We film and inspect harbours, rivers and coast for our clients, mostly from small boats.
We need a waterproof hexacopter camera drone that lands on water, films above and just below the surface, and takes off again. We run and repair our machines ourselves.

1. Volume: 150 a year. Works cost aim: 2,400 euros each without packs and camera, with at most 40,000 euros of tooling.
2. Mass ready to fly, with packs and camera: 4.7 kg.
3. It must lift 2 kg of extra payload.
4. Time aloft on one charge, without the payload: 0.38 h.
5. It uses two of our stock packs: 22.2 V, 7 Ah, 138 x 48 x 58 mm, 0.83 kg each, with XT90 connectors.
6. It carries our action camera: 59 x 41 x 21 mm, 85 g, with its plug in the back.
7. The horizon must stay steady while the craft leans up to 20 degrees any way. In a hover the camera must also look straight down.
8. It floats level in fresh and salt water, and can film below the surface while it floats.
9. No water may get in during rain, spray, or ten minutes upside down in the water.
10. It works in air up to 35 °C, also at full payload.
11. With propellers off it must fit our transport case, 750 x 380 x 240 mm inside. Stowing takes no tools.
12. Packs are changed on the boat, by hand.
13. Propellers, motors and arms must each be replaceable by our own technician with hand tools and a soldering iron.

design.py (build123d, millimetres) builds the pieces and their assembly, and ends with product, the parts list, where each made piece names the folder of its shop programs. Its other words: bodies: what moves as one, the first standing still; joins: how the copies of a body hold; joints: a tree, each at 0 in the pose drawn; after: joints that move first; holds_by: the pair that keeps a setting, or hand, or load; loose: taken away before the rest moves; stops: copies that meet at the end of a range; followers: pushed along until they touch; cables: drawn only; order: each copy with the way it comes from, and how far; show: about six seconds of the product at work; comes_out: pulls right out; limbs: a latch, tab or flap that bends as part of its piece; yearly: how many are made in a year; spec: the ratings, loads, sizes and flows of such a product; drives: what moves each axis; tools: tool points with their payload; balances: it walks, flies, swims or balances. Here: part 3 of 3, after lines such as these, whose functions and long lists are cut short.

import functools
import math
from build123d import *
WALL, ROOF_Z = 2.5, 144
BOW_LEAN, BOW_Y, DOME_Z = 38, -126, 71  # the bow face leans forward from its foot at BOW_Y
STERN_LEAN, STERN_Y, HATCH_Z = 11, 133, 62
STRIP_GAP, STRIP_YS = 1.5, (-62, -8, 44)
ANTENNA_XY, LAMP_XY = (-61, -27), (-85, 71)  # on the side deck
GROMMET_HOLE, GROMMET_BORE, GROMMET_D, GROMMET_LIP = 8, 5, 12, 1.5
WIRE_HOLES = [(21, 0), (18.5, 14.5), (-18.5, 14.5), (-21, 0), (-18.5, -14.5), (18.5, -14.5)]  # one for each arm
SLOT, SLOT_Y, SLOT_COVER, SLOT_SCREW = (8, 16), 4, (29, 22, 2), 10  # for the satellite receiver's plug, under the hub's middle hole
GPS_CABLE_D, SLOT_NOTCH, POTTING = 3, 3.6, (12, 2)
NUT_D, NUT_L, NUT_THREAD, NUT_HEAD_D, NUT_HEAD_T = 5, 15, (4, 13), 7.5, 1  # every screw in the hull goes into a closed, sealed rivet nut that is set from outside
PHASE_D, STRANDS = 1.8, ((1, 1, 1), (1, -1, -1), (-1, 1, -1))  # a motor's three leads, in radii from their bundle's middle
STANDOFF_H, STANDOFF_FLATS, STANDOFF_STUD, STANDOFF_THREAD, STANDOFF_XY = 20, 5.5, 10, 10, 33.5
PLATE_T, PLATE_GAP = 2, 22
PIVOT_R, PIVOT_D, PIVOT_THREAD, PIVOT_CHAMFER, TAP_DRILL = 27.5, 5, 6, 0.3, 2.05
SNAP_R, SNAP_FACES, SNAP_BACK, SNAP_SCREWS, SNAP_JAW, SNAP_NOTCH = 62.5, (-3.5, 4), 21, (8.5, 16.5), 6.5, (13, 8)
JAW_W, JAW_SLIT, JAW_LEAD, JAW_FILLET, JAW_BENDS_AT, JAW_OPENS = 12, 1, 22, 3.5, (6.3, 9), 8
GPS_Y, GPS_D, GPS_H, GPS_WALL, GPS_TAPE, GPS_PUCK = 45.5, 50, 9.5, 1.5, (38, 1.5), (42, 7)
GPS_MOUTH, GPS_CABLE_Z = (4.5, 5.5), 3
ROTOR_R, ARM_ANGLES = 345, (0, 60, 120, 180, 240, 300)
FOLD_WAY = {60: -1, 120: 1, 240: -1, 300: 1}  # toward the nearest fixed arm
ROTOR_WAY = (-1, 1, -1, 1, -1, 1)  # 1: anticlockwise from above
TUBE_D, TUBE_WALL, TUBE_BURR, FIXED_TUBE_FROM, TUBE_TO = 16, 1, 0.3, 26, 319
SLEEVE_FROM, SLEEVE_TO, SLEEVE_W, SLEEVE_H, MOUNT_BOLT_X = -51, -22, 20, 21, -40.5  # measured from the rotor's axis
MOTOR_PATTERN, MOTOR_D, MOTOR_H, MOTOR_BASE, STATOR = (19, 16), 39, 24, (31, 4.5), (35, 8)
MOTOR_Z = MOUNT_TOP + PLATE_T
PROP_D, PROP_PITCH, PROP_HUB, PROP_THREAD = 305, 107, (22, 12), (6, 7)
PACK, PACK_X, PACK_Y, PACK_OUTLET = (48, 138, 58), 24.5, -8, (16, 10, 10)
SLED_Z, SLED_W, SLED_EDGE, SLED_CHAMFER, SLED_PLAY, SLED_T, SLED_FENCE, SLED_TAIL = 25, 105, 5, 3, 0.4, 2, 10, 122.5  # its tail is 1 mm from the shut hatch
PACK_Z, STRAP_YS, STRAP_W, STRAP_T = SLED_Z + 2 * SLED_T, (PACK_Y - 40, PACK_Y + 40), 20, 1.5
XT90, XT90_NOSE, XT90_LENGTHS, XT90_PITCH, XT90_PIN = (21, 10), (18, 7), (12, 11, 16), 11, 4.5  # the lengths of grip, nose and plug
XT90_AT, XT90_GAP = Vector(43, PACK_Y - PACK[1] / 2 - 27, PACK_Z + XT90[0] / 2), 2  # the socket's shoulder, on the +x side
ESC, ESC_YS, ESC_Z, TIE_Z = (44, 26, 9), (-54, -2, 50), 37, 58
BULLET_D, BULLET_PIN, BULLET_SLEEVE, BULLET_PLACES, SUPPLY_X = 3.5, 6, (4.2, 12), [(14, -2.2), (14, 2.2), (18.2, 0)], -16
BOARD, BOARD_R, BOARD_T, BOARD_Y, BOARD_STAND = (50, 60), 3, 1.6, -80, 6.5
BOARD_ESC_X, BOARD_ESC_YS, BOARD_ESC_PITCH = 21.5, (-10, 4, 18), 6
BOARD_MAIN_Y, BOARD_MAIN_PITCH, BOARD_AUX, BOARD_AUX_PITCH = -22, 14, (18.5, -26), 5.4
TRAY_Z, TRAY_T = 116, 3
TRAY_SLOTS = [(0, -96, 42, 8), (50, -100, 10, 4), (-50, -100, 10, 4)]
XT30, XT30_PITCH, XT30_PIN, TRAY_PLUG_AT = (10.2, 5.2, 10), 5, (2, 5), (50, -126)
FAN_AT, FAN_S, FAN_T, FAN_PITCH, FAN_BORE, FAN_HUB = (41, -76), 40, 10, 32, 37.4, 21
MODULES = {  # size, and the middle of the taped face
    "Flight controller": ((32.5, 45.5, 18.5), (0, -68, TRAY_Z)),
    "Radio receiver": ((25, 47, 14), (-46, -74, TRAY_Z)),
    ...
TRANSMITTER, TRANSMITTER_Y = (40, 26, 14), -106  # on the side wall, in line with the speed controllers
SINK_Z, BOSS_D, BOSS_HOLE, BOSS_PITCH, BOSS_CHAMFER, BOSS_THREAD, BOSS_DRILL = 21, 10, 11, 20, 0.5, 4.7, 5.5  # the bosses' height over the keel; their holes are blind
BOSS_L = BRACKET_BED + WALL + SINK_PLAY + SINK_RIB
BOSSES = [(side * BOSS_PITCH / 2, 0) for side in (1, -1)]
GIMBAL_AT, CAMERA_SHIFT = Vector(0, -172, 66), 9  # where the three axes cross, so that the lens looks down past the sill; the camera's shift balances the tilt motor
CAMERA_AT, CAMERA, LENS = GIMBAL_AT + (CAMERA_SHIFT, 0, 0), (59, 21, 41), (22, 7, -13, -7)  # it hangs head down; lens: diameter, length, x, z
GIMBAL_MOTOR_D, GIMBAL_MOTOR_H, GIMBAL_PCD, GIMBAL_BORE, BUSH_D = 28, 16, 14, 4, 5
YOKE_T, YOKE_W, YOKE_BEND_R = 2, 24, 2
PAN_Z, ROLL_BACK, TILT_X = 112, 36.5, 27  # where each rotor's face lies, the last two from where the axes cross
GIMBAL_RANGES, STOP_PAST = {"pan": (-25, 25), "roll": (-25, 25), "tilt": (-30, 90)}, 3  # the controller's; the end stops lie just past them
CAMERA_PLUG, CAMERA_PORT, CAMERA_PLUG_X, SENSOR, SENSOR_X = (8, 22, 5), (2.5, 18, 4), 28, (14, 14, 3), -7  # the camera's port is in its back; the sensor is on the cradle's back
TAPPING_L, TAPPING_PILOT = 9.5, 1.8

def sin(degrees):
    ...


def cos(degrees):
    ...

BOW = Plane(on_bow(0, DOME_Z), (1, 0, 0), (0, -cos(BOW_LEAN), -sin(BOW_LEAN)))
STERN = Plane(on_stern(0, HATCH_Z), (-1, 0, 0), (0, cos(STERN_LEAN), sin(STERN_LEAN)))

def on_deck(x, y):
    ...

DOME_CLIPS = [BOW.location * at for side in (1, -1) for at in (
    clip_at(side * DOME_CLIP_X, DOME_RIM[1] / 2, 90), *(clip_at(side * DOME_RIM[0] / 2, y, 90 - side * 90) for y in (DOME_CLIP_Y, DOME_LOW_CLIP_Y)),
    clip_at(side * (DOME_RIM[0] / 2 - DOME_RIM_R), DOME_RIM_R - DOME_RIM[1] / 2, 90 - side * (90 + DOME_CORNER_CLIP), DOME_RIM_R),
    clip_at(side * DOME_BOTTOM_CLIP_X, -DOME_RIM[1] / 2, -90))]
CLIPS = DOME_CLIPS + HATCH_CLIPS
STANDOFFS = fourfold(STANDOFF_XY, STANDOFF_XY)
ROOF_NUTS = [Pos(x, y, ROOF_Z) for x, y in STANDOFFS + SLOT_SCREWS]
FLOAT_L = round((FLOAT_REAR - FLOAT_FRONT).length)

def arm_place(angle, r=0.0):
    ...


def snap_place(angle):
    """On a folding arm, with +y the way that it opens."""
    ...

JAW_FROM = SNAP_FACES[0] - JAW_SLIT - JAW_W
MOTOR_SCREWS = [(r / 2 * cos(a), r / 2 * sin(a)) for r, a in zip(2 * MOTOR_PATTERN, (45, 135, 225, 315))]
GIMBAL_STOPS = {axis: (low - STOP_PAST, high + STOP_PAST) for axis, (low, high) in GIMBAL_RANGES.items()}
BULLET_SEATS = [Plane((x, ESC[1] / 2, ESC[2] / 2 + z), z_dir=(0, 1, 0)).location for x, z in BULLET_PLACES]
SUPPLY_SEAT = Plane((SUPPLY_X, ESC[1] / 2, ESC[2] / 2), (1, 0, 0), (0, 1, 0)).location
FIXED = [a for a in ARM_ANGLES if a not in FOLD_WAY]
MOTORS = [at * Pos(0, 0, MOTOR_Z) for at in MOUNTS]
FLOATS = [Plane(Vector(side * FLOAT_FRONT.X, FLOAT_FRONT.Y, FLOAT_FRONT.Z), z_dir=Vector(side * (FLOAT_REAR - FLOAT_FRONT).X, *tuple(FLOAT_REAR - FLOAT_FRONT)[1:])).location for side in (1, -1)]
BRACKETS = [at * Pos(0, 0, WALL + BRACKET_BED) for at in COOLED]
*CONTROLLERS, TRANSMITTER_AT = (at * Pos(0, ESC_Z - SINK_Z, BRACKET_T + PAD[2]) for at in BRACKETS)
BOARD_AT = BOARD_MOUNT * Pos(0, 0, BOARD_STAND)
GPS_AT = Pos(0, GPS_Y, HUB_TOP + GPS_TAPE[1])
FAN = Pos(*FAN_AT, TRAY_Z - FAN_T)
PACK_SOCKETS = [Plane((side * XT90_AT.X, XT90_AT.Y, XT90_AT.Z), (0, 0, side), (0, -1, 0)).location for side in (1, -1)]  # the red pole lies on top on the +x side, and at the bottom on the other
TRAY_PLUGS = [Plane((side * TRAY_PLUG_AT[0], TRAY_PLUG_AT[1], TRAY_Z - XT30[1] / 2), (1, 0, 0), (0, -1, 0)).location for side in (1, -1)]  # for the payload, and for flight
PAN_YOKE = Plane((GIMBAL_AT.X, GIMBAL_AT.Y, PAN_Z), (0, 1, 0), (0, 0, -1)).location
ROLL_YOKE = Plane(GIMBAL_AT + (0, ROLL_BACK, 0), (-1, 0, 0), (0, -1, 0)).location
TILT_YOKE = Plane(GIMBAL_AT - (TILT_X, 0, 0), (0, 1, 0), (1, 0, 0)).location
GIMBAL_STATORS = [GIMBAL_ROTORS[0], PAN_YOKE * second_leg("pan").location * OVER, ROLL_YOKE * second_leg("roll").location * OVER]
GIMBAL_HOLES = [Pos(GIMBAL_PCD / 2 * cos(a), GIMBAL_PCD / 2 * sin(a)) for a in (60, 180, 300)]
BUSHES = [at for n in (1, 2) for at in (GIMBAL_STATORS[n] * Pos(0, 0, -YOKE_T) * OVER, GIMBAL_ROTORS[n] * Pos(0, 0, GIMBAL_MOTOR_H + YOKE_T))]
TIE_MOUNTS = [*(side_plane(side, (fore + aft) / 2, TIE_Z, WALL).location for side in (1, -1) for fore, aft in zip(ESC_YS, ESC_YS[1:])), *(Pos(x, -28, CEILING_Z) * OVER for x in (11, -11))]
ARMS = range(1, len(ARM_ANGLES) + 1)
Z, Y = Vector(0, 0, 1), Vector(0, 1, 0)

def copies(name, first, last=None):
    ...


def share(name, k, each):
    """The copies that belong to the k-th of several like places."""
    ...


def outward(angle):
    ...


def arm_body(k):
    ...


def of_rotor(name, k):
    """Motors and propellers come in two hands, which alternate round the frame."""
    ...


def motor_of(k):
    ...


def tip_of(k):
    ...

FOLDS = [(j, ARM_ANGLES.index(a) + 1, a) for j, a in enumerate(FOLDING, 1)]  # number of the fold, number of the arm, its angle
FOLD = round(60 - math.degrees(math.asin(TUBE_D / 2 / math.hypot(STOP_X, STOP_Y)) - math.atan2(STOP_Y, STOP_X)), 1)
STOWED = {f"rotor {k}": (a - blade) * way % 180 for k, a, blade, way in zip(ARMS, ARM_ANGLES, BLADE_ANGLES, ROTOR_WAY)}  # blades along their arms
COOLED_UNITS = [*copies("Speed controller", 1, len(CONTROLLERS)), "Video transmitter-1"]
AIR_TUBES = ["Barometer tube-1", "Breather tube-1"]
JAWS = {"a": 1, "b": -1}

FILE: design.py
DOME_OPEN = {f"clip {n}": 90 for n in range(1, len(DOME_CLIPS) + 1)}
HATCH_OPEN = {f"clip {n}": 90 for n in range(len(DOME_CLIPS) + 1, len(CLIPS) + 1)}
SLED_TRAVEL = round(STERN_Y - XT90_AT.Y + XT90_LENGTHS[1])


def made(material, finish, folder):
    return {"folder": folder, "material": material, "finish": finish}


def bought(name, material, finish, grams, **more):
    return {"bought": name, "material": material, "finish": finish, "grams": grams, **more}


def stainless(size, finish="stainless steel"):
    return {"bought": size, "material": "stainless steel 316", "finish": finish}


def tapped(d, pitch, places, start, end):
    return [{"male": False, "d": d, "pitch": pitch, "from": [x, y, start], "to": [x, y, end]} for x, y in places]


def lead(d, colour, *stops, shift=(0, 0, 0)):
    """A cable over a row of corners, each rounded. A stop is a point on the hull, or a body and a point."""
    bodies, points = zip(*((s[0], Vector(s[1]) + shift) if isinstance(s, list) else ("hull", Vector(s) + shift) for s in stops))
    ways = [(b - a).normalized() for a, b in zip(points, points[1:])]
    room = [(b - a).length * (0.9 if k in (0, len(ways) - 1) else 0.48) for k, (a, b) in enumerate(zip(points, points[1:]))]
    through = [[bodies[0], points[0], ways[0]]]
    for k in range(1, len(ways)):
        leg = min(max(4 * d * math.tan(math.radians(ways[k - 1].get_angle(ways[k])) / 2), 2), room[k - 1], room[k])
        through += [[bodies[k], points[k] - ways[k - 1] * leg, ways[k - 1]], [bodies[k], points[k] + ways[k] * leg, ways[k]]]
    return {"d": d, "finish": f"{colour} rubber", "through": through + [[bodies[-1], points[-1], ways[-1]]]}


def pair(d, *stops, apart):
    return [lead(d, colour, *stops, shift=Vector(apart) * side / 2) for colour, side in (("red", 1), ("black", -1))]


def controller_terminal(k, along):
    return (CONTROLLERS[k - 1] * Pos(along, ESC[1] / 2, ESC[2] / 2)).position


def board_pad(x, y, d):
    return (BOARD_AT * Pos(x, y, BOARD_T + d / 2)).position


def drive_cables(k):
    angle, body = ARM_ANGLES[k - 1], arm_body(k)
    side, row = (1 if cos(angle) > 0 else -1), 1 + round(sin(angle))
    past = FOLD_WAY.get(angle, 1)  # the side on which the leads pass the pins
    on_arm = lambda r, y, z=0: [body, (arm_place(angle, r) * Pos(0, y, z)).position]
    hole, phases = Vector(*WIRE_HOLES[k - 1], ROOF_Z), controller_terminal(k, 15.5)
    drop = on_arm(16, 4.5 * past)[1]
    way = [phases + Z * 40, (side * 58, max(phases.Y, 0 if row else -36), 102), hole - Z * 22, hole + Z * 6, drop - Z * 17, drop, on_arm(PIVOT_R + 3, 4.5 * past),
           on_arm(80, 4.5 * past), on_arm(ROTOR_R - 70, 3.8, -1.5), on_arm(ROTOR_R + MOUNT_BOLT_X + 4, 3.8, -1.5), on_arm(TUBE_TO - 3, 1, -3), on_arm(ROTOR_R - 16, 1, -3.5),
           on_arm(ROTOR_R - 13, 9, -10.5), on_arm(ROTOR_R - 13, 24, -10.5), on_arm(ROTOR_R - 13, 24, MOTOR_Z + 1), on_arm(ROTOR_R, 21, MOTOR_Z + 2.4), on_arm(ROTOR_R, 11.5, MOTOR_Z + 2.4)]
    cables = []
    for seat, strand in zip(BULLET_SEATS, STRANDS):
        shift = Vector(strand).rotate(Axis.Z, angle) * PHASE_D / 2
        plug = (CONTROLLERS[k - 1] * seat).position + Z * BULLET_SLEEVE[1] - shift
        cables.append(lead(PHASE_D, "black", plug, plug + Z * 10, *way, shift=shift))
    for colour, pole in (("red", -1), ("black", 1)):
        pad, end = board_pad(-side * BOARD_ESC_X, BOARD_ESC_YS[row] + pole * BOARD_ESC_PITCH / 2, 2.4), controller_terminal(k, SUPPLY_X - pole * XT30_PITCH / 2) + Z * XT30[2]
        cables.append(lead(2.4, colour, pad, (side * 54, pad.Y, pad.Z - 1), (side * 66, pad.Y, 120), (side * 66, pad.Y, 98), end + Z * 16, end))
    x, end = side * (14 - 2.5 * row), controller_terminal(k, -5)
    return cables + [lead(1.5, "white", (x, FLIGHT_AFT, 104 + 2 * row), (x, -34 + 2 * row, 104 + 2 * row), (side * 63, -34 + 2 * row, 100), end + Z * 30, end)]


def face_of(name, x, y, shift=(0, 0, 0)):
    """The middle of a module's side: x or y is 1 or -1."""
    (width, length, height), (cx, cy, cz) = MODULES[name]
    return Vector(cx + x * width / 2, cy + y * length / 2, cz + (-height if cz == TRAY_Z else height) / 2) + shift


FLIGHT_AFT, GPS_LEAD_Z = face_of("Flight controller", 0, 1).Y, GPS_AT.position.Z + GPS_WALL + GPS_CABLE_Z
SLOT_AT, FEED_SLOT = TRAY_SLOTS[0][1], TRAY_SLOTS[1][1]
PAYLOAD_FEED, FLIGHT_FEED = (at.position + Y * XT30[2] for at in TRAY_PLUGS)
LAMP, AERIAL = on_deck(*LAMP_XY).offset(-WALL - GROMMET_LIP - 5), on_deck(*ANTENNA_XY).offset(-WALL - 6)
ROLL_MOTOR = GIMBAL_STATORS[1].position
TILT_SHAFT = GIMBAL_AT - (TILT_X - YOKE_T, 0, 0)


def gimbal_way(x):
    start = face_of("Gimbal controller", 0, 1, (x, 0, 0))
    return [start, (x, SLOT_AT, start.Z), (x, SLOT_AT, 92), ["pan", (x, ROLL_MOTOR.Y + 18, 82)], ["pan", (0, ROLL_MOTOR.Y + 18, GIMBAL_AT.Z)]]


def pack_cables(side):
    """A pack's own pair to its socket, and the pair from that socket's plug to the board, side by side."""
    outlet = Vector(side * PACK_X, PACK_Y - (PACK[1] + PACK_OUTLET[1]) / 2, PACK_Z + PACK[2] - 4 - PACK_OUTLET[2])
    for colour, pole in (("red", 1), ("black", -1)):
        start, end = outlet + (4 * pole, 0, 0), (PACK_SOCKETS[side < 0] * Pos(pole * XT90_PITCH / 2, 0, -XT90_LENGTHS[0])).position
        yield lead(4.2, colour, *(["sled", point] for point in (start, (start.X, start.Y, end.Z + 14), (end.X, start.Y, end.Z), end)))
        pad = board_pad(-pole * BOARD_MAIN_PITCH / 2, BOARD_MAIN_Y, 4.2)
        plug, y = (at + (0.7 if pole == side else -3.7) for at in (XT90_AT.Y - XT90_LENGTHS[0], pad.Y))
        yield lead(4.2, colour, *((side * XT90_AT.X, plug, z) for z in (PACK_Z + XT90[0], 76)), *((side * x, y, z) for x, z in ((66, 100), (66, 120), (54, 130.5), (32, 130.5), (20, 127))), pad)


def tray_cables(side):
    """From a fused outlet of the board, round the tray's front edge, to the socket under it."""
    for colour, pole in (("red", 1), ("black", -1)):
        pad, end = board_pad(-side * BOARD_AUX[0] - pole * BOARD_AUX_PITCH / 2, BOARD_AUX[1], 2.4), (TRAY_PLUGS[side < 0] * Pos(pole * XT30_PITCH / 2, 0, XT30[2])).position
        yield lead(2.4, colour, pad, pad - Y * 16, (end.X, end.Y - 2, 130), (end.X, end.Y - 16, 126), end - Y * 16, end)


def transmitter_side(along, up):
    """A point on the transmitter's top side."""
    return (TRANSMITTER_AT * Pos(along, TRANSMITTER[1] / 2, up)).position


def behind_camera(x, z):
    return ["tilt", GIMBAL_AT + (x, CAMERA[1] / 2 + YOKE_T + 1.5, z)]


def tilt_way(z):
    """Out of the tilt motor's shaft, and round the cradle's edge to its back."""
    return [["roll", GIMBAL_STATORS[2].position], ["tilt", TILT_SHAFT + (3.5, 0, 0)], ["tilt", TILT_SHAFT + (3.5, 0, z)], behind_camera(5 - TILT_X, z)]


# Supply. There is no switch or stop button: the motors are stopped by radio, and drawing the battery sled back isolates the craft.
#   22.2 V, two 7 Ah 25C packs > for each an XT90 and a 12 AWG pair (14 A in a hover, 60 A at most) > distribution board
#     each speed controller (20 A), 16 AWG pair and XT30; each motor by three 18 AWG leads through a roof grommet and its arm
#     flight pair, 16 AWG, 0.8 A behind its own 5 A fuse > tray plug 2: power module
#     payload pair, 16 AWG, 1 A behind a 3 A fuse > tray plug 1: fan (0.05 A), gimbal controller (0.6 A), video transmitter (0.3 A)
#   5 V, 3 A from the power module: flight controller, and from it the radio receiver, overlay board, GPS receiver, status lamp and six throttle leads
#   gimbal controller: three motors with their encoders, the sensor on the camera's cradle, and the camera; video runs on by the overlay board to the transmitter and the antenna
# The board's leads are soldered on the bench and all end in plugs. The packs' pairs are twisted and stay in the bow, 160 from the compass.
# The speed controllers and the transmitter lose their heat through the side walls, to the sinks; the fan carries that of the packs and the rest to the hull's skin.
CABLES = [
    *(cable for k in ARMS for cable in drive_cables(k)),
    *(cable for side in (1, -1) for cable in (*pack_cables(side), *tray_cables(side))),
    *pair(1.5, FLIGHT_FEED, (FLIGHT_FEED.X, FEED_SLOT - 0.5, FLIGHT_FEED.Z), (FLIGHT_FEED.X, FEED_SLOT - 0.5, 123), face_of("Power module", 0, -1, (-7, 0, 0)), apart=(4, 0, 0)),
    *pair(1.2, PAYLOAD_FEED, (PAYLOAD_FEED.X, FEED_SLOT, PAYLOAD_FEED.Z), (PAYLOAD_FEED.X, FEED_SLOT, 123), (40, -121.5, 123), face_of("Gimbal controller", 1, 0), apart=(1.4, 1.4, 0)),
    *pair(1.2, PAYLOAD_FEED, PAYLOAD_FEED + (-8, 10, -2), (FAN_AT[0], FAN_AT[1] - FAN_S / 2, TRAY_Z - FAN_T / 2), apart=(1.4, 0, 0)),
    *pair(1.2, PAYLOAD_FEED, (PAYLOAD_FEED.X + 2.5, FEED_SLOT, PAYLOAD_FEED.Z), (PAYLOAD_FEED.X + 2.5, FEED_SLOT, 122), (50, -113, 129), (-56, -113, 129), (-67, -113, 119), (-67, -113, 80),
          transmitter_side(-9, 4) + Z * 10, transmitter_side(-9, 4), apart=(1, 1.4, 0)),
    *pair(1.2, face_of("Power module", 1, 0, (0, -8, 0)), (-14, -84, 123), (-14, SLOT_AT - 1, 123), (-12, SLOT_AT - 1, 106), face_of("Flight controller", 0, -1, (-12, 0, -0.75)), apart=(1.4, 0, 0)),
    *pair(1.2, face_of("Radio receiver", 1, 0), (face_of("Flight controller", -1, 0).X, *tuple(face_of("Radio receiver", 1, 0))[1:]), apart=(0, 1.4, 0)),
    *pair(1.2, face_of("Overlay board", 1, 0, (0, 10, 0)), (-7, -106, 123), (-7, SLOT_AT - 1, 123), (-7, SLOT_AT - 1, 106), face_of("Flight controller", 0, -1, (-7, 0, -0.75)), apart=(1.4, 1.4, 0)),
    lead(1.5, "white", face_of("Gimbal controller", 0, 1, (10, 0, 0)), (10, SLOT_AT - 1, 123), (10, SLOT_AT - 1, 106), face_of("Flight controller", 0, -1, (10, 0, -0.75))),
    lead(1.5, "yellow", face_of("Gimbal controller", -1, 0), face_of("Overlay board", 1, 0, (0, -5.5, 0))),
    lead(1.5, "yellow", face_of("Overlay board", -1, 0), (-67, -116.5, 123), (-67, -116.5, 80), transmitter_side(-9, 8) + Z * 10, transmitter_side(-9, 8)),
    lead(2.5, "copper", transmitter_side(8, 5), transmitter_side(8, 5) + Z * 22, (-58, -46, 84), AERIAL.offset(-18).origin, AERIAL.origin),
    lead(GPS_CABLE_D, "black", (0, GPS_Y - GPS_PUCK[0] / 2, GPS_LEAD_Z), (0, SLOT_Y, GPS_LEAD_Z), (0, SLOT_Y, 110), (0, FLIGHT_AFT, 110)),
    *pair(1.2, LAMP.origin, LAMP.offset(-12).origin, (-26, -20, 101), (-12, -34, 111), (-12, FLIGHT_AFT, 111), apart=(1, 1, 0)),
    lead(1.5, "black", face_of("Gimbal controller", 0, -1, (0, 0, 2)), (0, GIMBAL_AT.Y + GIMBAL_MOTOR_D / 2, 125)),
    lead(1.5, "black", *gimbal_way(-2), ["pan", ROLL_MOTOR]),
    lead(1.5, "black", *gimbal_way(2), ["pan", ROLL_MOTOR], ["roll", GIMBAL_AT + (0, ROLL_BACK - 6, 0)], ["roll", GIMBAL_AT + (-TILT_X - 13, ROLL_BACK - 6, 0)], ["roll", GIMBAL_AT + (-TILT_X - 13, GIMBAL_MOTOR_D / 2, 0)]),
    lead(1.2, "black", *tilt_way(15), behind_camera(SENSOR_X, 15), behind_camera(SENSOR_X, SENSOR[1] / 2)),
    lead(1.5, "black", *tilt_way(-15), behind_camera(CAMERA_PLUG_X, -15), behind_camera(CAMERA_PLUG_X, -CAMERA_PLUG[1] / 2)),
]


def put(names, way=None, travel=20, **more):
    step = {"put": [names] if isinstance(names, str) else names, **more}
    return {**step, "from": way, "travel": travel} if way is not None else step


def by_hatch(names, at, first):
    """In by the hatch opening, along the hull's middle, and by the last move onto its place."""
    free = Vector(at) + first
    return put(names, path=[Vector(first), Vector(-free.X, 0, HATCH_Z - free.Z), Y * (STERN_Y + 60 - free.Y)])


def by_bow(names, at, first, travel=260):
    free = Vector(at) + first
    return put(names, path=[Vector(first), Vector(-free.X, 0, DOME_Z - free.Z), Y * -travel])


def cover_steps(name, face, first, last):
    return [put(name, face.z_dir, 40), put(copies("Cover clip", first, last), face.z_dir), put(copies("Clip screw", first, last), face.z_dir)]


def cooling_steps(n, unit, at):
    """The unit is stuck to its bracket on the bench; the sink is screwed on from outside while the bed is still wet."""
    inward = Plane(at).z_dir
    return [{"group": f"bracket {n}", "steps": [put(f"Controller bracket-{n}"), put(f"Thermal pad-{n}", inward), put(unit, inward)]},
            put(f"Bracket potting-{n}", in_place="poured"), by_hatch(f"@bracket {n}", at.position + Z * (ESC_Z - SINK_Z), inward * 20),
            put(f"Heat sink-{n}", -inward, 70), put(share("Sink screw", n, len(BOSSES)), -inward, 70)]


def gimbal_axis_steps(n, way, yoke_name):
    return [put(yoke_name, way), put(share("Rotor screw", n, 3), way, 8)]


HUB_STEPS = [  # built on its back, where the eight clamp screws stand up as guides for shims, clamps and the lower plate
    put("Upper hub plate-1"), put(copies("Clamp screw", 1, 8), Z, 35), put(copies("Pivot pin", 1, 4), -Z), put(copies("Pivot screw", 5, 8), Z), put(copies("Wave washer", 1, 4), -Z, 30),
    *(step for j, _, a in FOLDS for step in (
        {"group": f"snap {j}", "steps": [put(f"Snap clip-{j}"), put(share("Clip insert", j, 2), -Z), put(share("Clip insert", j + 4, 2), Z)]},
        {"group": f"fold {j}", "steps": [put(f"Fold socket-{j}"), put(f"Folding arm tube-{j}", outward(a), 40), put(f"Cross pin-{j}", Z, 30), put(f"@snap {j}", outward(a), TUBE_TO)]},
        put(f"@fold {j}", -Z, 30))),
    put(copies("Hub screw", 9, 16), Z), put(copies("Clamp shim", 9, 16), -Z, 35),
    *(step for n, a in enumerate(FIXED, 1) for step in (
        {"group": f"fixed {n}", "steps": [put(f"Fixed arm tube-{n}"), put(f"Outer clamp-{n}", -outward(a), 50), put(f"Inner clamp-{n}", -outward(a)), put(f"Arm pin-{n}", Z, 30),
                                            put(f"Inner clamp-{n + 2}", outward(a), 80), put(f"Stop bolt-{n}", Z, 30), put(f"Stop nut-{n}", -Z)]},
        put(f"@fixed {n}", -Z, 35))),
    put(copies("Clamp shim", 1, 8), -Z), put("Lower hub plate-1", -Z), put(copies("Clamp nut", 1, 8), -Z), put(copies("Hub screw", 1, 8), -Z), put(copies("Pivot screw", 1, 4), -Z),
]
TRAY_STEPS = [
    put("Tray-1"), put(copies("Tray insert", 5, 8), -Z),
    *(step for n in range(1, 5) for step in ({"group": f"post {n}", "steps": [put(f"Tray post-{n}"), put(f"Tray insert-{n}", -Z)]}, put(f"@post {n}", Z))),
    put(copies("Tray screw", 1, 4), -Z), put(["Fan frame-1", "Fan rotor-1"], -Z), put(copies("Fan screw", 1, 4), -Z), put(copies("Fan nut", 1, 4), Z),
    put(["Flight controller-1", "Radio receiver-1", *copies("Tray plug", 1, 2)], -Z), put(["Power module-1", "Overlay board-1", "Gimbal controller-1"], Z),
]
GIMBAL_STEPS = [
    {"group": "pan axis", "steps": [put(["Gimbal motor stator-1", "Gimbal motor rotor-1"]), put("Damper plate-1", Z), put(share("Stator screw", 1, 3), Z),
                                    put(copies("Damper", 1, 4), -Z), put("Gimbal base-1", -Z), *gimbal_axis_steps(1, -Z, "Pan yoke-1")]},
    {"group": "camera cradle", "steps": [put("Camera cradle-1"), put([*copies("Bar nut", 1, 2), "Gimbal sensor-1"], Y)]},
    {"group": "tilt axis", "steps": [put(["Gimbal motor stator-3", "Gimbal motor rotor-3"]), *gimbal_axis_steps(3, (1, 0, 0), "@camera cradle")]},
    {"group": "roll axis", "steps": [put(["Gimbal motor stator-2", "Gimbal motor rotor-2"]), *gimbal_axis_steps(2, -Y, "Roll yoke-1"), put("@tilt axis", (1, 0, 0), 50), put(share("Stator screw", 3, 3), (-1, 0, 0))]},
    {"group": "gimbal", "steps": [put("@pan axis"), put("@roll axis", -Y, 60), put(share("Stator screw", 2, 3), Y),
                                  *(put(f"Lead bush-{n}", Plane(at).z_dir, 5) for n, at in enumerate(BUSHES, 1)), put("Camera-1", -Y, 40), put("Camera plug-1", Y, 8),
                                  put("Camera bar-1", -Y, 40), put(copies("Bar screw", 1, 2), -Y, 40)]},
]
ORDER = [
    put("Hull-1"), put("Dome gasket-1", BOW.z_dir), put("Hatch gasket-1", STERN.z_dir),
    put(copies("Clip nut", 1, len(DOME_CLIPS)), BOW.z_dir), put(copies("Clip nut", len(DOME_CLIPS) + 1, len(CLIPS)), STERN.z_dir), put(copies("Roof nut", 1, len(ROOF_NUTS)), Z),
    *(step for n, (unit, at) in enumerate(zip(COOLED_UNITS, BRACKETS), 1) for step in cooling_steps(n, unit, at)),
    *(step for n, side in ((1, 1), (2, -1)) for step in (
        put(share("Float strip", n, len(STRIP_YS)), (side, 0, 0), 70),
        {"group": f"float {n}", "steps": [put(f"Float-{n}"), put(f"Float core-{n}", Plane(FLOATS[n - 1]).z_dir, FLOAT_L + 10)]}, put(f"@float {n}", (side, 0, -0.3), 70))),
    put([*copies("Cable grommet", 1, 6), *copies("Breather grommet", 1, 2)], Z), put("Cable grommet-7", AERIAL.z_dir), put("Lamp grommet-1", LAMP.z_dir),
    put(copies("Standoff", 1, 4), Z), {"group": "hub", "steps": HUB_STEPS}, put("@hub", Z, 40),
    *(put(f"Standoff screw-{n}", path=[Z * 11, Vector(2 * x, y, 0)]) for n, (x, y) in enumerate(STANDOFFS, 1)),  # in between the plates; the key goes through the upper one
    put("GPS tape-1", Z), put("GPS base-1", Z), put("GPS receiver-1", Z), put("GPS cap-1", Z),
    put("Slot cover-1", Z, 70), put(copies("Slot screw", 1, 2), Z, 70), put(["GPS potting-1", "Cable potting-1"], in_place="poured"),  # once the receiver's plug has gone through
    *(step for k, a in zip(ARMS, ARM_ANGLES) for step in (
        put(f"Motor mount-{k}", -Z), put(f"Mount cap-{k}", Z), put(f"Mount bolt-{k}", Z, 30), put(f"Mount nut-{k}", -Z),
        {"group": f"drive {k}", "steps": [put([*motor_of(k), of_rotor("Motor bell", k)]), put(f"Motor plate-{k}", -Z), put(share("Motor screw", k, 4), -Z)]},
        put(f"@drive {k}", Z), put(share("Plate screw", k, 4), Z, 40))),
    put(copies("Lead potting", 1, 6), in_place="poured"),
    *(by_hatch(f"Tie mount-{n}", at.position, Plane(at).z_dir * 20) for n, at in enumerate(TIE_MOUNTS, 1)),
    {"group": "board", "steps": [put("Board mount-1"), put("Board insert-1", -Z), put("Distribution board-1", -Z), put("Board screw-1", -Z)]},
    by_bow("@board", BOARD_AT.position, Z * -10, 180),
    *(by_hatch(name, (at * seat).position, Z * (BULLET_PIN + BULLET_SLEEVE[1] + 3))
      for k, at in zip(ARMS, CONTROLLERS) for name, seat in zip(share("Bullet plug", k, len(BULLET_SEATS)), BULLET_SEATS)),
    *(by_hatch(f"Supply socket-{k}", (at * SUPPLY_SEAT).position, Z * (XT30_PIN[1] + XT30[2] + 6)) for k, at in zip(ARMS, CONTROLLERS)),
    by_hatch("Status lamp-1", LAMP.origin, LAMP.z_dir * -12), put(["Antenna stem-1", "Antenna head-1"], AERIAL.z_dir, 70),
    put("Battery cradle-1", path=[Z * 26, Y * -340]),
    *(by_bow(f"Main plug-{n}", at.position, Z * 28) for n, at in enumerate(PACK_SOCKETS, 1)),
    {"group": "tray", "steps": TRAY_STEPS}, put("@tray", path=[Z * -38, Y * -200]), *(by_bow(f"Tray socket-{n}", at.position, Y * -25) for n, at in enumerate(TRAY_PLUGS, 1)),
    put(AIR_TUBES, in_place="threaded"), put(copies("Membrane vent", 1, 2), Z), put("Foam ball-1", Z),
    *GIMBAL_STEPS, put("@gimbal", path=[BOW.z_dir * 27, Y * -120]), put(copies("Gimbal base screw", 1, 4), path=[Z * -10, Y * -40, BOW.z_dir * 60]),
    *cover_steps("Dome-1", BOW, 1, len(DOME_CLIPS)),
    {"group": "packs", "steps": [put("Battery sled-1"), *(put([f"Battery pack-{n}", f"Pack socket-{n}"], Z, 40) for n in (1, 2)), put(copies("Battery strap", 1, 2), in_place="wound")]},
    put("@packs", Y, SLED_TRAVEL),
    *cover_steps("Hatch-1", STERN, len(DOME_CLIPS) + 1, len(CLIPS)),
    put([of_rotor("Propeller", k) for k in ARMS], Z),
]

HANDS = {"CW": ("clockwise", "left"), "CCW": ("anticlockwise", "right")}  # each thread tightens under its motor's drive
MOTOR = "brushless outrunner motor 3508, 415 KV, 20 A, sensorless, {}, {}-hand M6 propeller thread"
GIMBAL_MOTOR = "brushless gimbal motor 2206 with magnetic encoder, hollow shaft"
# Flight packs have no cut-off, which would drop the craft: the flight controller watches their voltage and lands it, and they are charged outside on their balance leads.
BATTERY = "lithium polymer flight battery 6S 22.2 V 7 Ah 25C, XT90 anti-spark socket and balance lead"
FAN_NAME = "axial fan 40 x 40 x 10, 24 V 1.2 W, 11 m3/h"
ANTENNA = "5.8 GHz circular antenna on a semi-rigid stem, SMA"
PROPELLER = "self-tightening propeller 12 x 4.2 inch, {}, {}-hand thread"
GIMBAL_TAPS = [tuple(hole.position)[:2] for hole in GIMBAL_HOLES]
PRINT, SEALED, FRAME = ("PA12", "black plastic"), ("PA12", "black paint"), ("aluminium 6061-T6", "#2a2b2e anodised")
MOULDED, YOKE = ("PA6-GF30", "black plastic"), ("aluminium 5052-H32", "black anodised")


def rotor_pieces(hand):
    motor, thread = MOTOR.format(*HANDS[hand]), {"d": PROP_THREAD[0], "pitch": 1, "left": HANDS[hand][1] == "left"}
    return {
        f"Motor base {hand}": bought(motor, "aluminium 7075", "black anodised", 11, threads=tapped(3, 0.5, MOTOR_SCREWS, 0, MOTOR_BASE[1])),
        f"Motor windings {hand}": bought(motor, "lacquered copper on silicon steel", "#4a2c20 paint", 42),
        f"Motor bearing {hand}": bought(motor, "stainless steel", "stainless steel", 1),
        f"Motor bell {hand}": bought(motor, "aluminium and steel", "black anodised", 35, threads=[{"male": True, **thread, "from": [0, 0, MOTOR_H], "to": [0, 0, MOTOR_H + PROP_THREAD[1]]}]),
        f"Propeller {hand}": bought(PROPELLER.format(*HANDS[hand]), "PA6-GF30", "#34363b plastic", 16, threads=[{"male": False, **thread, "from": [0, 0, 0], "to": [0, 0, PROP_THREAD[1] + 2]}]),
    }


product = {
    "name": "Waterproof hexacopter camera drone",
    "yearly": 150,
    "balances": True,
    "pieces": {
        "Hull": made("PA6", "#ffc814 paint", "hull"),
        "Dome": made("acrylic", "clear", "dome"),
        "Dome gasket": made("foam", "black foam", "dome_gasket"),
        "Hatch": made(*SEALED, "hatch"),
        "Hatch gasket": made("foam", "black foam", "hatch_gasket"),
        "Cover clip": made(*MOULDED, "cover_clip"),
        "Float": made("foam", "#26262a foam", "float"),
        "Float core": made("foam", "#3c3c3e foam", "float_core"),
        "Slot cover": made(*SEALED, "slot_cover"),
        "Lower hub plate": made(*FRAME, "lower_hub_plate"),
        "Upper hub plate": made(*FRAME, "upper_hub_plate"),
        "Inner clamp": made("aluminium 6061-T6", "black anodised", "inner_clamp"),
        "Outer clamp": made("aluminium 6061-T6", "black anodised", "outer_clamp"),
        "Pivot pin": {**made("aluminium 6061-T6", "black anodised", "pivot_pin"), "threads": tapped(2.5, 0.45, [(0, 0)], 0, PIVOT_THREAD) + tapped(2.5, 0.45, [(0, 0)], PLATE_GAP, PLATE_GAP - PIVOT_THREAD)},
        "Snap clip": made("acetal (POM)", "black plastic", "snap_clip"),
        "Fold socket": made(*PRINT, "fold_socket"),
        "Fixed arm tube": made(*FRAME, "fixed_arm_tube"),
        "Folding arm tube": made(*FRAME, "folding_arm_tube"),
        "Motor mount": made(*MOULDED, "motor_mount"),
        "Mount cap": made(*MOULDED, "mount_cap"),
        "Motor plate": made(*FRAME, "motor_plate"),
        "GPS tape": made("foam", "black foam", "gps_tape"),
        "GPS base": made(*SEALED, "gps_base"),
        "GPS cap": made(*SEALED, "gps_cap"),
        "Controller bracket": {**made("aluminium 6061-T6", "black anodised", "controller_bracket"), "threads": tapped(2.5, 0.45, BOSSES, -BOSS_L, BOSS_THREAD - BOSS_L)},
        "Battery cradle": made(*PRINT, "battery_cradle"),
        "Battery sled": made(*PRINT, "battery_sled"),
        "Board mount": made(*PRINT, "board_mount"),
        "Distribution board": made("FR4", "green", "distribution_board"),
        "Tray": made(*PRINT, "tray"),
        "Tray post": made(*PRINT, "tray_post"),
        "Gimbal base": made(*YOKE, "gimbal_base"),
        "Damper plate": made(*YOKE, "damper_plate"),
        "Pan yoke": made(*YOKE, "pan_yoke"),
        "Roll yoke": made(*YOKE, "roll_yoke"),
        "Camera cradle": made(*YOKE, "camera_cradle"),
        "Camera bar": made(*PRINT, "camera_bar"),
        "Heat sink": made("aluminium 6063-T6", "black anodised", "heat_sink"),
        **{name: piece for hand in HANDS for name, piece in rotor_pieces(hand).items()},
        "Speed controller": bought("brushless speed controller 20 A, 6S, 22.2 V, XT30 supply pins", "board in a plastic sleeve", "dark grey plastic", 30),
        "Thermal pad": bought("double-sided adhesive thermal pad 38 x 22 x 0.5, 1.5 W/mK", "filled acrylic", "grey rubber", 0.8),
        "Battery pack": bought(BATTERY, "lithium polymer cells", "#2850a0 plastic", 820),
        "Pack socket": bought(BATTERY, "PA6 and gilt brass", "yellow plastic", 10),  # on the pack's leads
        "Bullet plug": bought("insulated bullet connector 3.5 mm, 40 A", "gilt brass", "red plastic", 0.8),
        "Main plug": bought("XT90 plug with side entry, 90 A", "PA6 and gilt brass", "yellow plastic", 8),
        "Battery strap": bought("hook-and-loop strap 20 mm", "fabric", "black fabric", 6, flexible=True),
        "Tray plug": bought("XT30 plug, 15 A, 30 A peak", "PA6", "yellow plastic", 1),
        **{name: bought("XT30 socket, 15 A, 30 A peak", "PA6", "yellow plastic", 1) for name in ("Tray socket", "Supply socket")},
        "Float strip": bought("self-adhesive hook-and-loop strip 50 x 24", "fabric", "black fabric", 1),
        "Flight controller": bought("flight controller with gyros, accelerometers and ported barometer, 5 V 1.5 W", "board in a plastic case", "#d8501e plastic", 27),
        "Power module": bought("power module 22.2 V to 5 V 3 A", "board in an aluminium case", "grey anodised", 28),
        "Radio receiver": bought("radio receiver 2.4 GHz, 5 V", "board in a plastic case", "black plastic", 11),
        "Overlay board": bought("video overlay module, 5 V 0.9 W", "board in a plastic case", "black plastic", 14),
        "Gimbal controller": bought("three-axis gimbal controller, 22.2 V 0.6 A", "board in a plastic case", "black plastic", 22),
        "Gimbal sensor": bought("inertial sensor module for a gimbal, gyros and accelerometers, 5 V 0.05 W", "board in a plastic case", "black plastic", 1.5),
        "Video transmitter": bought("video transmitter 5.8 GHz 600 mW with heat sink, 22.2 V 0.3 A", "aluminium", "aluminium", 24),
        "GPS receiver": bought("GPS receiver with compass, 5 V", "board in a plastic case", "white plastic", 21),
        "Status lamp": bought("status LED module, 5 V 0.3 W", "PC", "white plastic", 5),
        "Antenna stem": bought(ANTENNA, "coaxial cable", "#c01828 plastic", 7),
        "Antenna head": bought(ANTENNA, "PC", "black plastic", 5),
        "Fan frame": bought(FAN_NAME, "PBT-GF30", "black plastic", 10),
        "Fan rotor": bought(FAN_NAME, "PBT-GF30", "dark grey plastic", 7),
        "Gimbal motor stator": bought(GIMBAL_MOTOR, "aluminium and copper", "black anodised", 18, threads=tapped(2, 0.4, GIMBAL_TAPS, 0, 4)),
        "Gimbal motor rotor": bought(GIMBAL_MOTOR, "aluminium and steel", "grey anodised", 13, threads=tapped(2, 0.4, GIMBAL_TAPS, GIMBAL_MOTOR_H, GIMBAL_MOTOR_H - 4)),
        "Camera": bought("action camera 59 x 41 x 21, 5 V 3 W", "PC", "#9a9ca0 plastic", 85),
        "Camera plug": bought("low right-angle plug for the camera's rear port, 5 V and video", "PC", "black plastic", 2),
        "Damper": bought("gimbal damper ball 11 mm", "silicone", "grey rubber", 1),
        "Lead bush": bought("rubber cable bush 5.4 x 3.6, 2 mm panel", "rubber EPDM", "black rubber", 0.1),
        "Cable grommet": bought("rubber grommet 8 x 4.5, 2.5 mm panel", "rubber EPDM", "black rubber", 0.5),
        "Breather grommet": bought("rubber grommet 6 x 3.5, 2.5 mm panel", "rubber EPDM", "black rubber", 0.3),
        "Lamp grommet": bought("clear blind grommet 8 x 4.5, 2.5 mm panel", "silicone", "clear", 0.5),
        **{f"{name} potting": bought("marine polyurethane sealant", "rubber", "black rubber", grams) for name, grams in (("Cable", 0.9), ("Lead", 0.5), ("GPS", 0.1), ("Bracket", 1.6))},
        **{name: bought("silicone tube 4 x 2", "silicone", "black rubber", grams, flexible=True) for name, grams in (("Breather tube", 0.7), ("Barometer tube", 1.2))},
        "Membrane vent": bought("push-in ePTFE membrane vent, IP68 to 2 m, 0.6 L/min at 70 mbar, barb for a 2 mm bore", "PA6 and ePTFE", "black plastic", 0.2),
        "Foam ball": bought("foam windscreen ball 22 mm", "foam", "#1c1e28 foam", 0.3),
        "Tie mount": bought("self-adhesive cable tie mount 12 x 12", "PA6", "black plastic", 0.4),
        "Standoff": bought("aluminium hexagon standoff M3 x 20, female and male, stud 10, with thread lock", "aluminium", "black anodised", 1.4,
                           threads=[*tapped(3, 0.5, [(0, 0)], STANDOFF_H, STANDOFF_H - STANDOFF_THREAD), {"male": True, "d": 3, "pitch": 0.5, "from": [0, 0, 0], "to": [0, 0, -STANDOFF_STUD]}]),
        "Clamp shim": bought("aluminium washer 2.7 x 6 x 1", "aluminium", "black anodised", 0.1),
        "Cross pin": bought("slotted spring pin ISO 8752 3 x 20", "stainless steel", "stainless steel", 0.7),
        "Arm pin": bought("slotted spring pin ISO 8752 2 x 20", "stainless steel", "stainless steel", 0.3),
        "Wave washer": stainless("DIN137 M5"),
        "Clip screw": stainless("ISO4762 M3x16 thread lock"),
        **{name: bought("closed-end knurled blind rivet nut M3, flat head with seal, sheet 1.5-3", "stainless steel 316", "stainless steel", 1.6, threads=tapped(3, 0.5, [(0, 0)], -NUT_THREAD[0], -NUT_THREAD[1]))
           for name in ("Clip nut", "Roof nut")},
        "Standoff screw": stainless("ISO10642 M3x10 thread lock"),
        "Hub screw": stainless("ISO10642 M2.5x6 thread lock"),
        "Pivot screw": stainless("ISO10642 M2.5x6 thread lock", "blackened steel"),
        "Clamp screw": stainless("ISO4762 M2.5x30"),
        **{name: stainless("ISO7380 M2.5x25") for name in ("Mount bolt", "Stop bolt")},
        "Motor screw": stainless("ISO7380 M3x6 thread lock"),
        "Fan screw": stainless("ISO7380 M2.5x16"),
        **{name: stainless("ISO7380 M2.5x6 thread lock") for name in ("Board screw", "Gimbal base screw", "Sink screw")},
        "Slot screw": stainless("ISO7380 M3x12 thread lock"),
        "Tray screw": stainless("ISO7380 M2.5x8 thread lock"),
        **{name: stainless("ISO4762 M2x5 thread lock") for name in ("Stator screw", "Rotor screw")},
        "Plate screw": stainless(f"TAPPING 2.2x{TAPPING_L}", "blackened steel"),
        "Bar screw": stainless("ISO4762 M2.5x12 nylon patch"),  # liquid thread lock would crack the camera's case
        "Bar nut": stainless("CLINCH M2.5"),
        **{name: stainless("ISO10511 M2.5") for name in ("Clamp nut", "Mount nut", "Stop nut", "Fan nut")},
        **{name: {"bought": "INSERT M2.5x4"} for name in ("Clip insert", "Board insert", "Tray insert")},
    },

    "bodies": {
        "hull": ["Hull-1"],
        **{f"arm {k}": [f"Fold socket-{j}", f"Folding arm tube-{j}", f"Cross pin-{j}", *tip_of(k)] for j, k, _ in FOLDS},
        **{f"rotor {k}": [of_rotor("Motor bell", k), of_rotor("Propeller", k)] for k in ARMS},
        "pan": ["Gimbal motor rotor-1", "Pan yoke-1", "Lead bush-1", "Gimbal motor stator-2", *share("Rotor screw", 1, 3), *share("Stator screw", 2, 3)],
        "roll": ["Gimbal motor rotor-2", "Roll yoke-1", *copies("Lead bush", 2, 3), "Gimbal motor stator-3", *share("Rotor screw", 2, 3), *share("Stator screw", 3, 3)],
        "tilt": ["Gimbal motor rotor-3", "Camera cradle-1", "Lead bush-4", "Camera-1", "Camera plug-1", "Gimbal sensor-1", "Camera bar-1",
                 *share("Rotor screw", 3, 3), *copies("Bar screw", 1, 2), *copies("Bar nut", 1, 2)],
        "sled": ["Battery sled-1", *(copy for name in ("Battery pack", "Pack socket", "Battery strap") for copy in copies(name, 1, 2))],
        "fan": ["Fan rotor-1"],
        "dome": ["Dome-1"],
        "hatch": ["Hatch-1"],
        **{f"clip {n}": [f"Cover clip-{n}"] for n in range(1, len(CLIPS) + 1)},
    },
    "joins": [
        # What is bonded inside the hull lies in 1 mm of polyurethane on sanded, primed nylon, which follows its swelling; a jig that is screwed to the clip nuts places it.
        # The main plugs are bonded into their towers with the sled pushed home, so that they line up.
        *([name, "Hull-1", "glue"] for name in ("Dome gasket-1", "Hatch gasket-1", "Battery cradle-1", "Board mount-1", *copies("Tray post", 1, 4),
                                                *copies("Bracket potting", 1, len(BRACKETS)), *copies("Float strip", 1, 2 * len(STRIP_YS)), *copies("Tie mount", 1, len(TIE_MOUNTS)))),
        *([name, "Hull-1", "crimp"] for name in (*copies("Clip nut", 1, len(CLIPS)), *copies("Roof nut", 1, len(ROOF_NUTS)))),
        *([strip, f"Float-{n}", "glue"] for n in (1, 2) for strip in share("Float strip", n, len(STRIP_YS))),
        *([f"Float core-{n}", f"Float-{n}", "press"] for n in (1, 2)),
        *([name, "Hull-1", "snap"] for name in (*copies("Cable grommet", 1, 7), *copies("Breather grommet", 1, 2), "Lamp grommet-1")),
        *([tube, other, "press"] for n, tube in enumerate(AIR_TUBES, 1) for other in (f"Breather grommet-{n}", f"Membrane vent-{n}", "Foam ball-1")),
        ["Barometer tube-1", "Flight controller-1", "press"], *([name, "Foam ball-1", "press"] for name in copies("Membrane vent", 1, 2)),
        *([f"Lead potting-{n}", under, "glue"] for n in ARMS for under in ("Hull-1", f"Cable grommet-{n}")),
        ["Cable potting-1", "Slot cover-1", "glue"], ["Cable potting-1", "Hull-1", "glue"], ["GPS potting-1", "GPS cap-1", "glue"],
        *([name, "Battery cradle-1", "glue"] for name in copies("Main plug", 1, 2)),
        *(join for n in (1, 2) for join in ([f"Tray plug-{n}", "Tray-1", "glue"], [f"Tray socket-{n}", f"Tray plug-{n}", "press"])),
        ["Antenna stem-1", "Cable grommet-7", "press"], ["Status lamp-1", "Lamp grommet-1", "press"],
        *([insert, f"Snap clip-{j}", "press"] for j, _, _ in FOLDS for insert in share("Clip insert", j, 2) + share("Clip insert", j + 4, 2)),
        *([f"Cross pin-{j}", f"{name}-{j}", "press"] for j, _, _ in FOLDS for name in ("Fold socket", "Folding arm tube")),
        *([f"Folding arm tube-{j}", f"Fold socket-{j}", "glue"] for j, _, _ in FOLDS),
        *([f"{name} clamp-{n}", f"Fixed arm tube-{n}", "clamp"] for name in ("Inner", "Outer") for n in (1, 2)),
        *([f"Inner clamp-{n + 2}", f"Fixed arm tube-{n}", "clamp"] for n in (1, 2)),  # the sling's stops
        *([f"Arm pin-{n}", f"{name}-{n}", "press"] for name in ("Inner clamp", "Fixed arm tube") for n in (1, 2)),
        ["GPS tape-1", "Upper hub plate-1", "glue"], *([name, "GPS base-1", "glue"] for name in ("GPS tape-1", "GPS receiver-1", "GPS cap-1")),
        *([*two, "glue"] for n, unit in enumerate(COOLED_UNITS, 1) for two in (
            (f"Controller bracket-{n}", f"Bracket potting-{n}"), (f"Thermal pad-{n}", f"Controller bracket-{n}"), (unit, f"Thermal pad-{n}"))),
        *([strap, name, "tie"] for strap in copies("Battery strap", 1, 2) for name in ("Battery sled-1", *copies("Battery pack", 1, 2))),
        *([name, "Battery sled-1", "snap"] for name in copies("Pack socket", 1, 2)),
        *([name, f"Speed controller-{k}", "press"] for k in ARMS for name in (f"Supply socket-{k}", *share("Bullet plug", k, len(BULLET_SEATS)))),
        *([name, "Camera cradle-1", "press"] for name in copies("Bar nut", 1, 2)), ["Gimbal sensor-1", "Camera cradle-1", "glue"], ["Camera plug-1", "Camera-1", "press"],
        *([f"Lead bush-{n}", f"{name}-1", "press"] for n, name in enumerate(("Pan yoke", "Roll yoke", "Roll yoke", "Camera cradle"), 1)),
        ["Board insert-1", "Board mount-1", "press"],
        *([f"Tray insert-{n}", f"Tray post-{n}" if n <= 4 else "Tray-1", "press"] for n in range(1, 9)),
        *([f"{name}-1", "Tray-1", "glue"] for name in MODULES),
        *([damper, plate, "snap"] for damper in copies("Damper", 1, 4) for plate in ("Damper plate-1", "Gimbal base-1")),
    ],
    "joints": [
        # The snap clip holds an arm open. Folded, the wave washer's friction and the carrying case hold it.
        *({"name": f"fold {k}", "type": "hinge", "on": "hull", "moves": f"arm {k}", "at": arm_place(a, PIVOT_R).position, "axis": Z * FOLD_WAY[a], "range": [0, FOLD],
           "after": STOWED, "holds_by": [f"Snap clip-{j}", f"Folding arm tube-{j}"]} for j, k, a in FOLDS),
        *({"name": f"rotor {k}", "type": "hinge", "on": arm_body(k), "moves": f"rotor {k}", "at": at.position, "axis": Z * way} for k, at, way in zip(ARMS, MOTORS, ROTOR_WAY)),
        {"name": "pan", "type": "hinge", "on": "hull", "moves": "pan", "at": PAN_YOKE.position, "axis": Z, "range": GIMBAL_RANGES["pan"]},
        {"name": "roll", "type": "hinge", "on": "pan", "moves": "roll", "at": ROLL_YOKE.position, "axis": Y, "range": GIMBAL_RANGES["roll"]},
        {"name": "tilt", "type": "hinge", "on": "roll", "moves": "tilt", "at": TILT_YOKE.position, "axis": [1, 0, 0], "range": GIMBAL_RANGES["tilt"]},
        {"name": "fan", "type": "hinge", "on": "hull", "moves": "fan", "at": FAN.position, "axis": Z},  # runs on its own motor while the packs are plugged in
        # A cover clip has no stop and is used through a quarter turn; its locked screw sets the friction that holds it.
        *({"name": f"clip {n}", "type": "hinge", "on": "hull", "moves": f"clip {n}", "at": at.position, "axis": Plane(at).z_dir, "holds_by": [f"Cover clip-{n}", f"Clip screw-{n}"]} for n, at in enumerate(CLIPS, 1)),
        # Shut, the clips hold dome and hatch on their gaskets; only with the clips open are they free to be lifted off
        {"name": "dome", "type": "slide", "on": "hull", "moves": "dome", "at": BOW.origin, "axis": BOW.z_dir, "range": [0, 20], "after": DOME_OPEN, "comes_out": True, "loose": True},
        {"name": "hatch", "type": "slide", "on": "hull", "moves": "hatch", "at": STERN.origin, "axis": STERN.z_dir, "range": [0, 30], "after": HATCH_OPEN, "comes_out": True, "loose": True},
        # The plugs' contacts hold the sled home, and the shut hatch backs them up.
        {"name": "sled", "type": "slide", "on": "hull", "moves": "sled", "at": [0, PACK_Y, SLED_Z], "axis": Y, "range": [0, SLED_TRAVEL], "after": HATCH_OPEN, "comes_out": True},
    ],
    "limbs": [{"name": f"jaw {j}{name}", "of": f"Snap clip-{j}", "box": [[JAW_FROM - 1, -SNAP_JAW - 1, min(0, side * PLATE_GAP)], [SNAP_FACES[0] - JAW_SLIT / 2, JAW_BENDS_AT[0], max(0, side * PLATE_GAP)]],
               "at": (snap_place(a) * Pos(JAW_FROM + JAW_W / 2, JAW_BENDS_AT[0], side * JAW_BENDS_AT[1])).position, "axis": outward(a) * -side, "range": [0, JAW_OPENS]}
              for j, _, a in FOLDS for name, side in JAWS.items()],
    "followers": [{"joint": f"jaw {j}{name}", "between": [f"jaw {j}{name}", f"Folding arm tube-{j}"], "toward": -1} for j, _, _ in FOLDS for name in JAWS],
    "stops": [{"joint": "sled", "at": 0, "between": ["Battery sled-1", "Battery cradle-1"]}] + [stop for j, k, a in FOLDS for stop in (
        {"joint": f"fold {k}", "at": 0, "between": [f"Folding arm tube-{j}", f"Snap clip-{j}"]},
        {"joint": f"fold {k}", "at": FOLD, "between": [f"Folding arm tube-{j}", f"Outer clamp-{1 if cos(a) > 0 else 2}"]})] + [
        {"joint": axis, "at": at, "between": pieces} for axis, pieces in (
            ("pan", ["Pan yoke-1", "Gimbal base-1"]), ("roll", ["Roll yoke-1", "Pan yoke-1"]), ("tilt", ["Camera cradle-1", "Roll yoke-1"])) for at in GIMBAL_STOPS[axis]],
    "drives": [
        *({"joint": f"rotor {k}", "by": [of_rotor("Motor windings", k), of_rotor("Motor bell", k)], "rated": 0.3, "peak": 0.46, "speed": 9200 * 6} for k in ARMS),
        *({"joint": name, "by": [f"Gimbal motor stator-{n}", f"Gimbal motor rotor-{n}"], "rated": 0.05, "peak": 0.08, "speed": 130} for n, name in enumerate(("pan", "roll", "tilt"), 1)),
    ],
    "tools": [{"on": "Hull-1", "at": [0, 0, 0], "payload_kg": 2},
              {"on": "Camera-1", "at": CAMERA_AT + (LENS[2], -CAMERA[1] / 2 - LENS[1], LENS[3]), "payload_kg": 0}],
    "cables": CABLES,
    "order": ORDER,
    "show": [
        {"move": STOWED, "seconds": 0.5},
        {"move": {f"fold {k}": FOLD for _, k, _ in FOLDS}, "seconds": 1},
        {"move": {f"fold {k}": 0 for _, k, _ in FOLDS}, "seconds": 1},
        *({"move": {**{f"rotor {k}": 900 * n for k in ARMS}, "fan": 900 * n, "pan": pan, "roll": roll, "tilt": tilt}, "seconds": 1, "steady": True}
          for n, (pan, roll, tilt) in enumerate(((20, 0, -25), (0, 15, 90), (-20, -15, 45), (0, 0, 0)), 1)),
    ],
    "spec": {"size": [740, None, 240], "grams": 4700, "volts": 22.2, "watts": 620, "run_hours": 0.38, "use": "outdoor, wet",
             "loads": [{"on": of_rotor("Motor base", k), "newtons": 16, "way": Z, "at": MOTORS[k - 1].position} for k in (1, 2)]},  # full thrust on a fixed and a folding arm
}
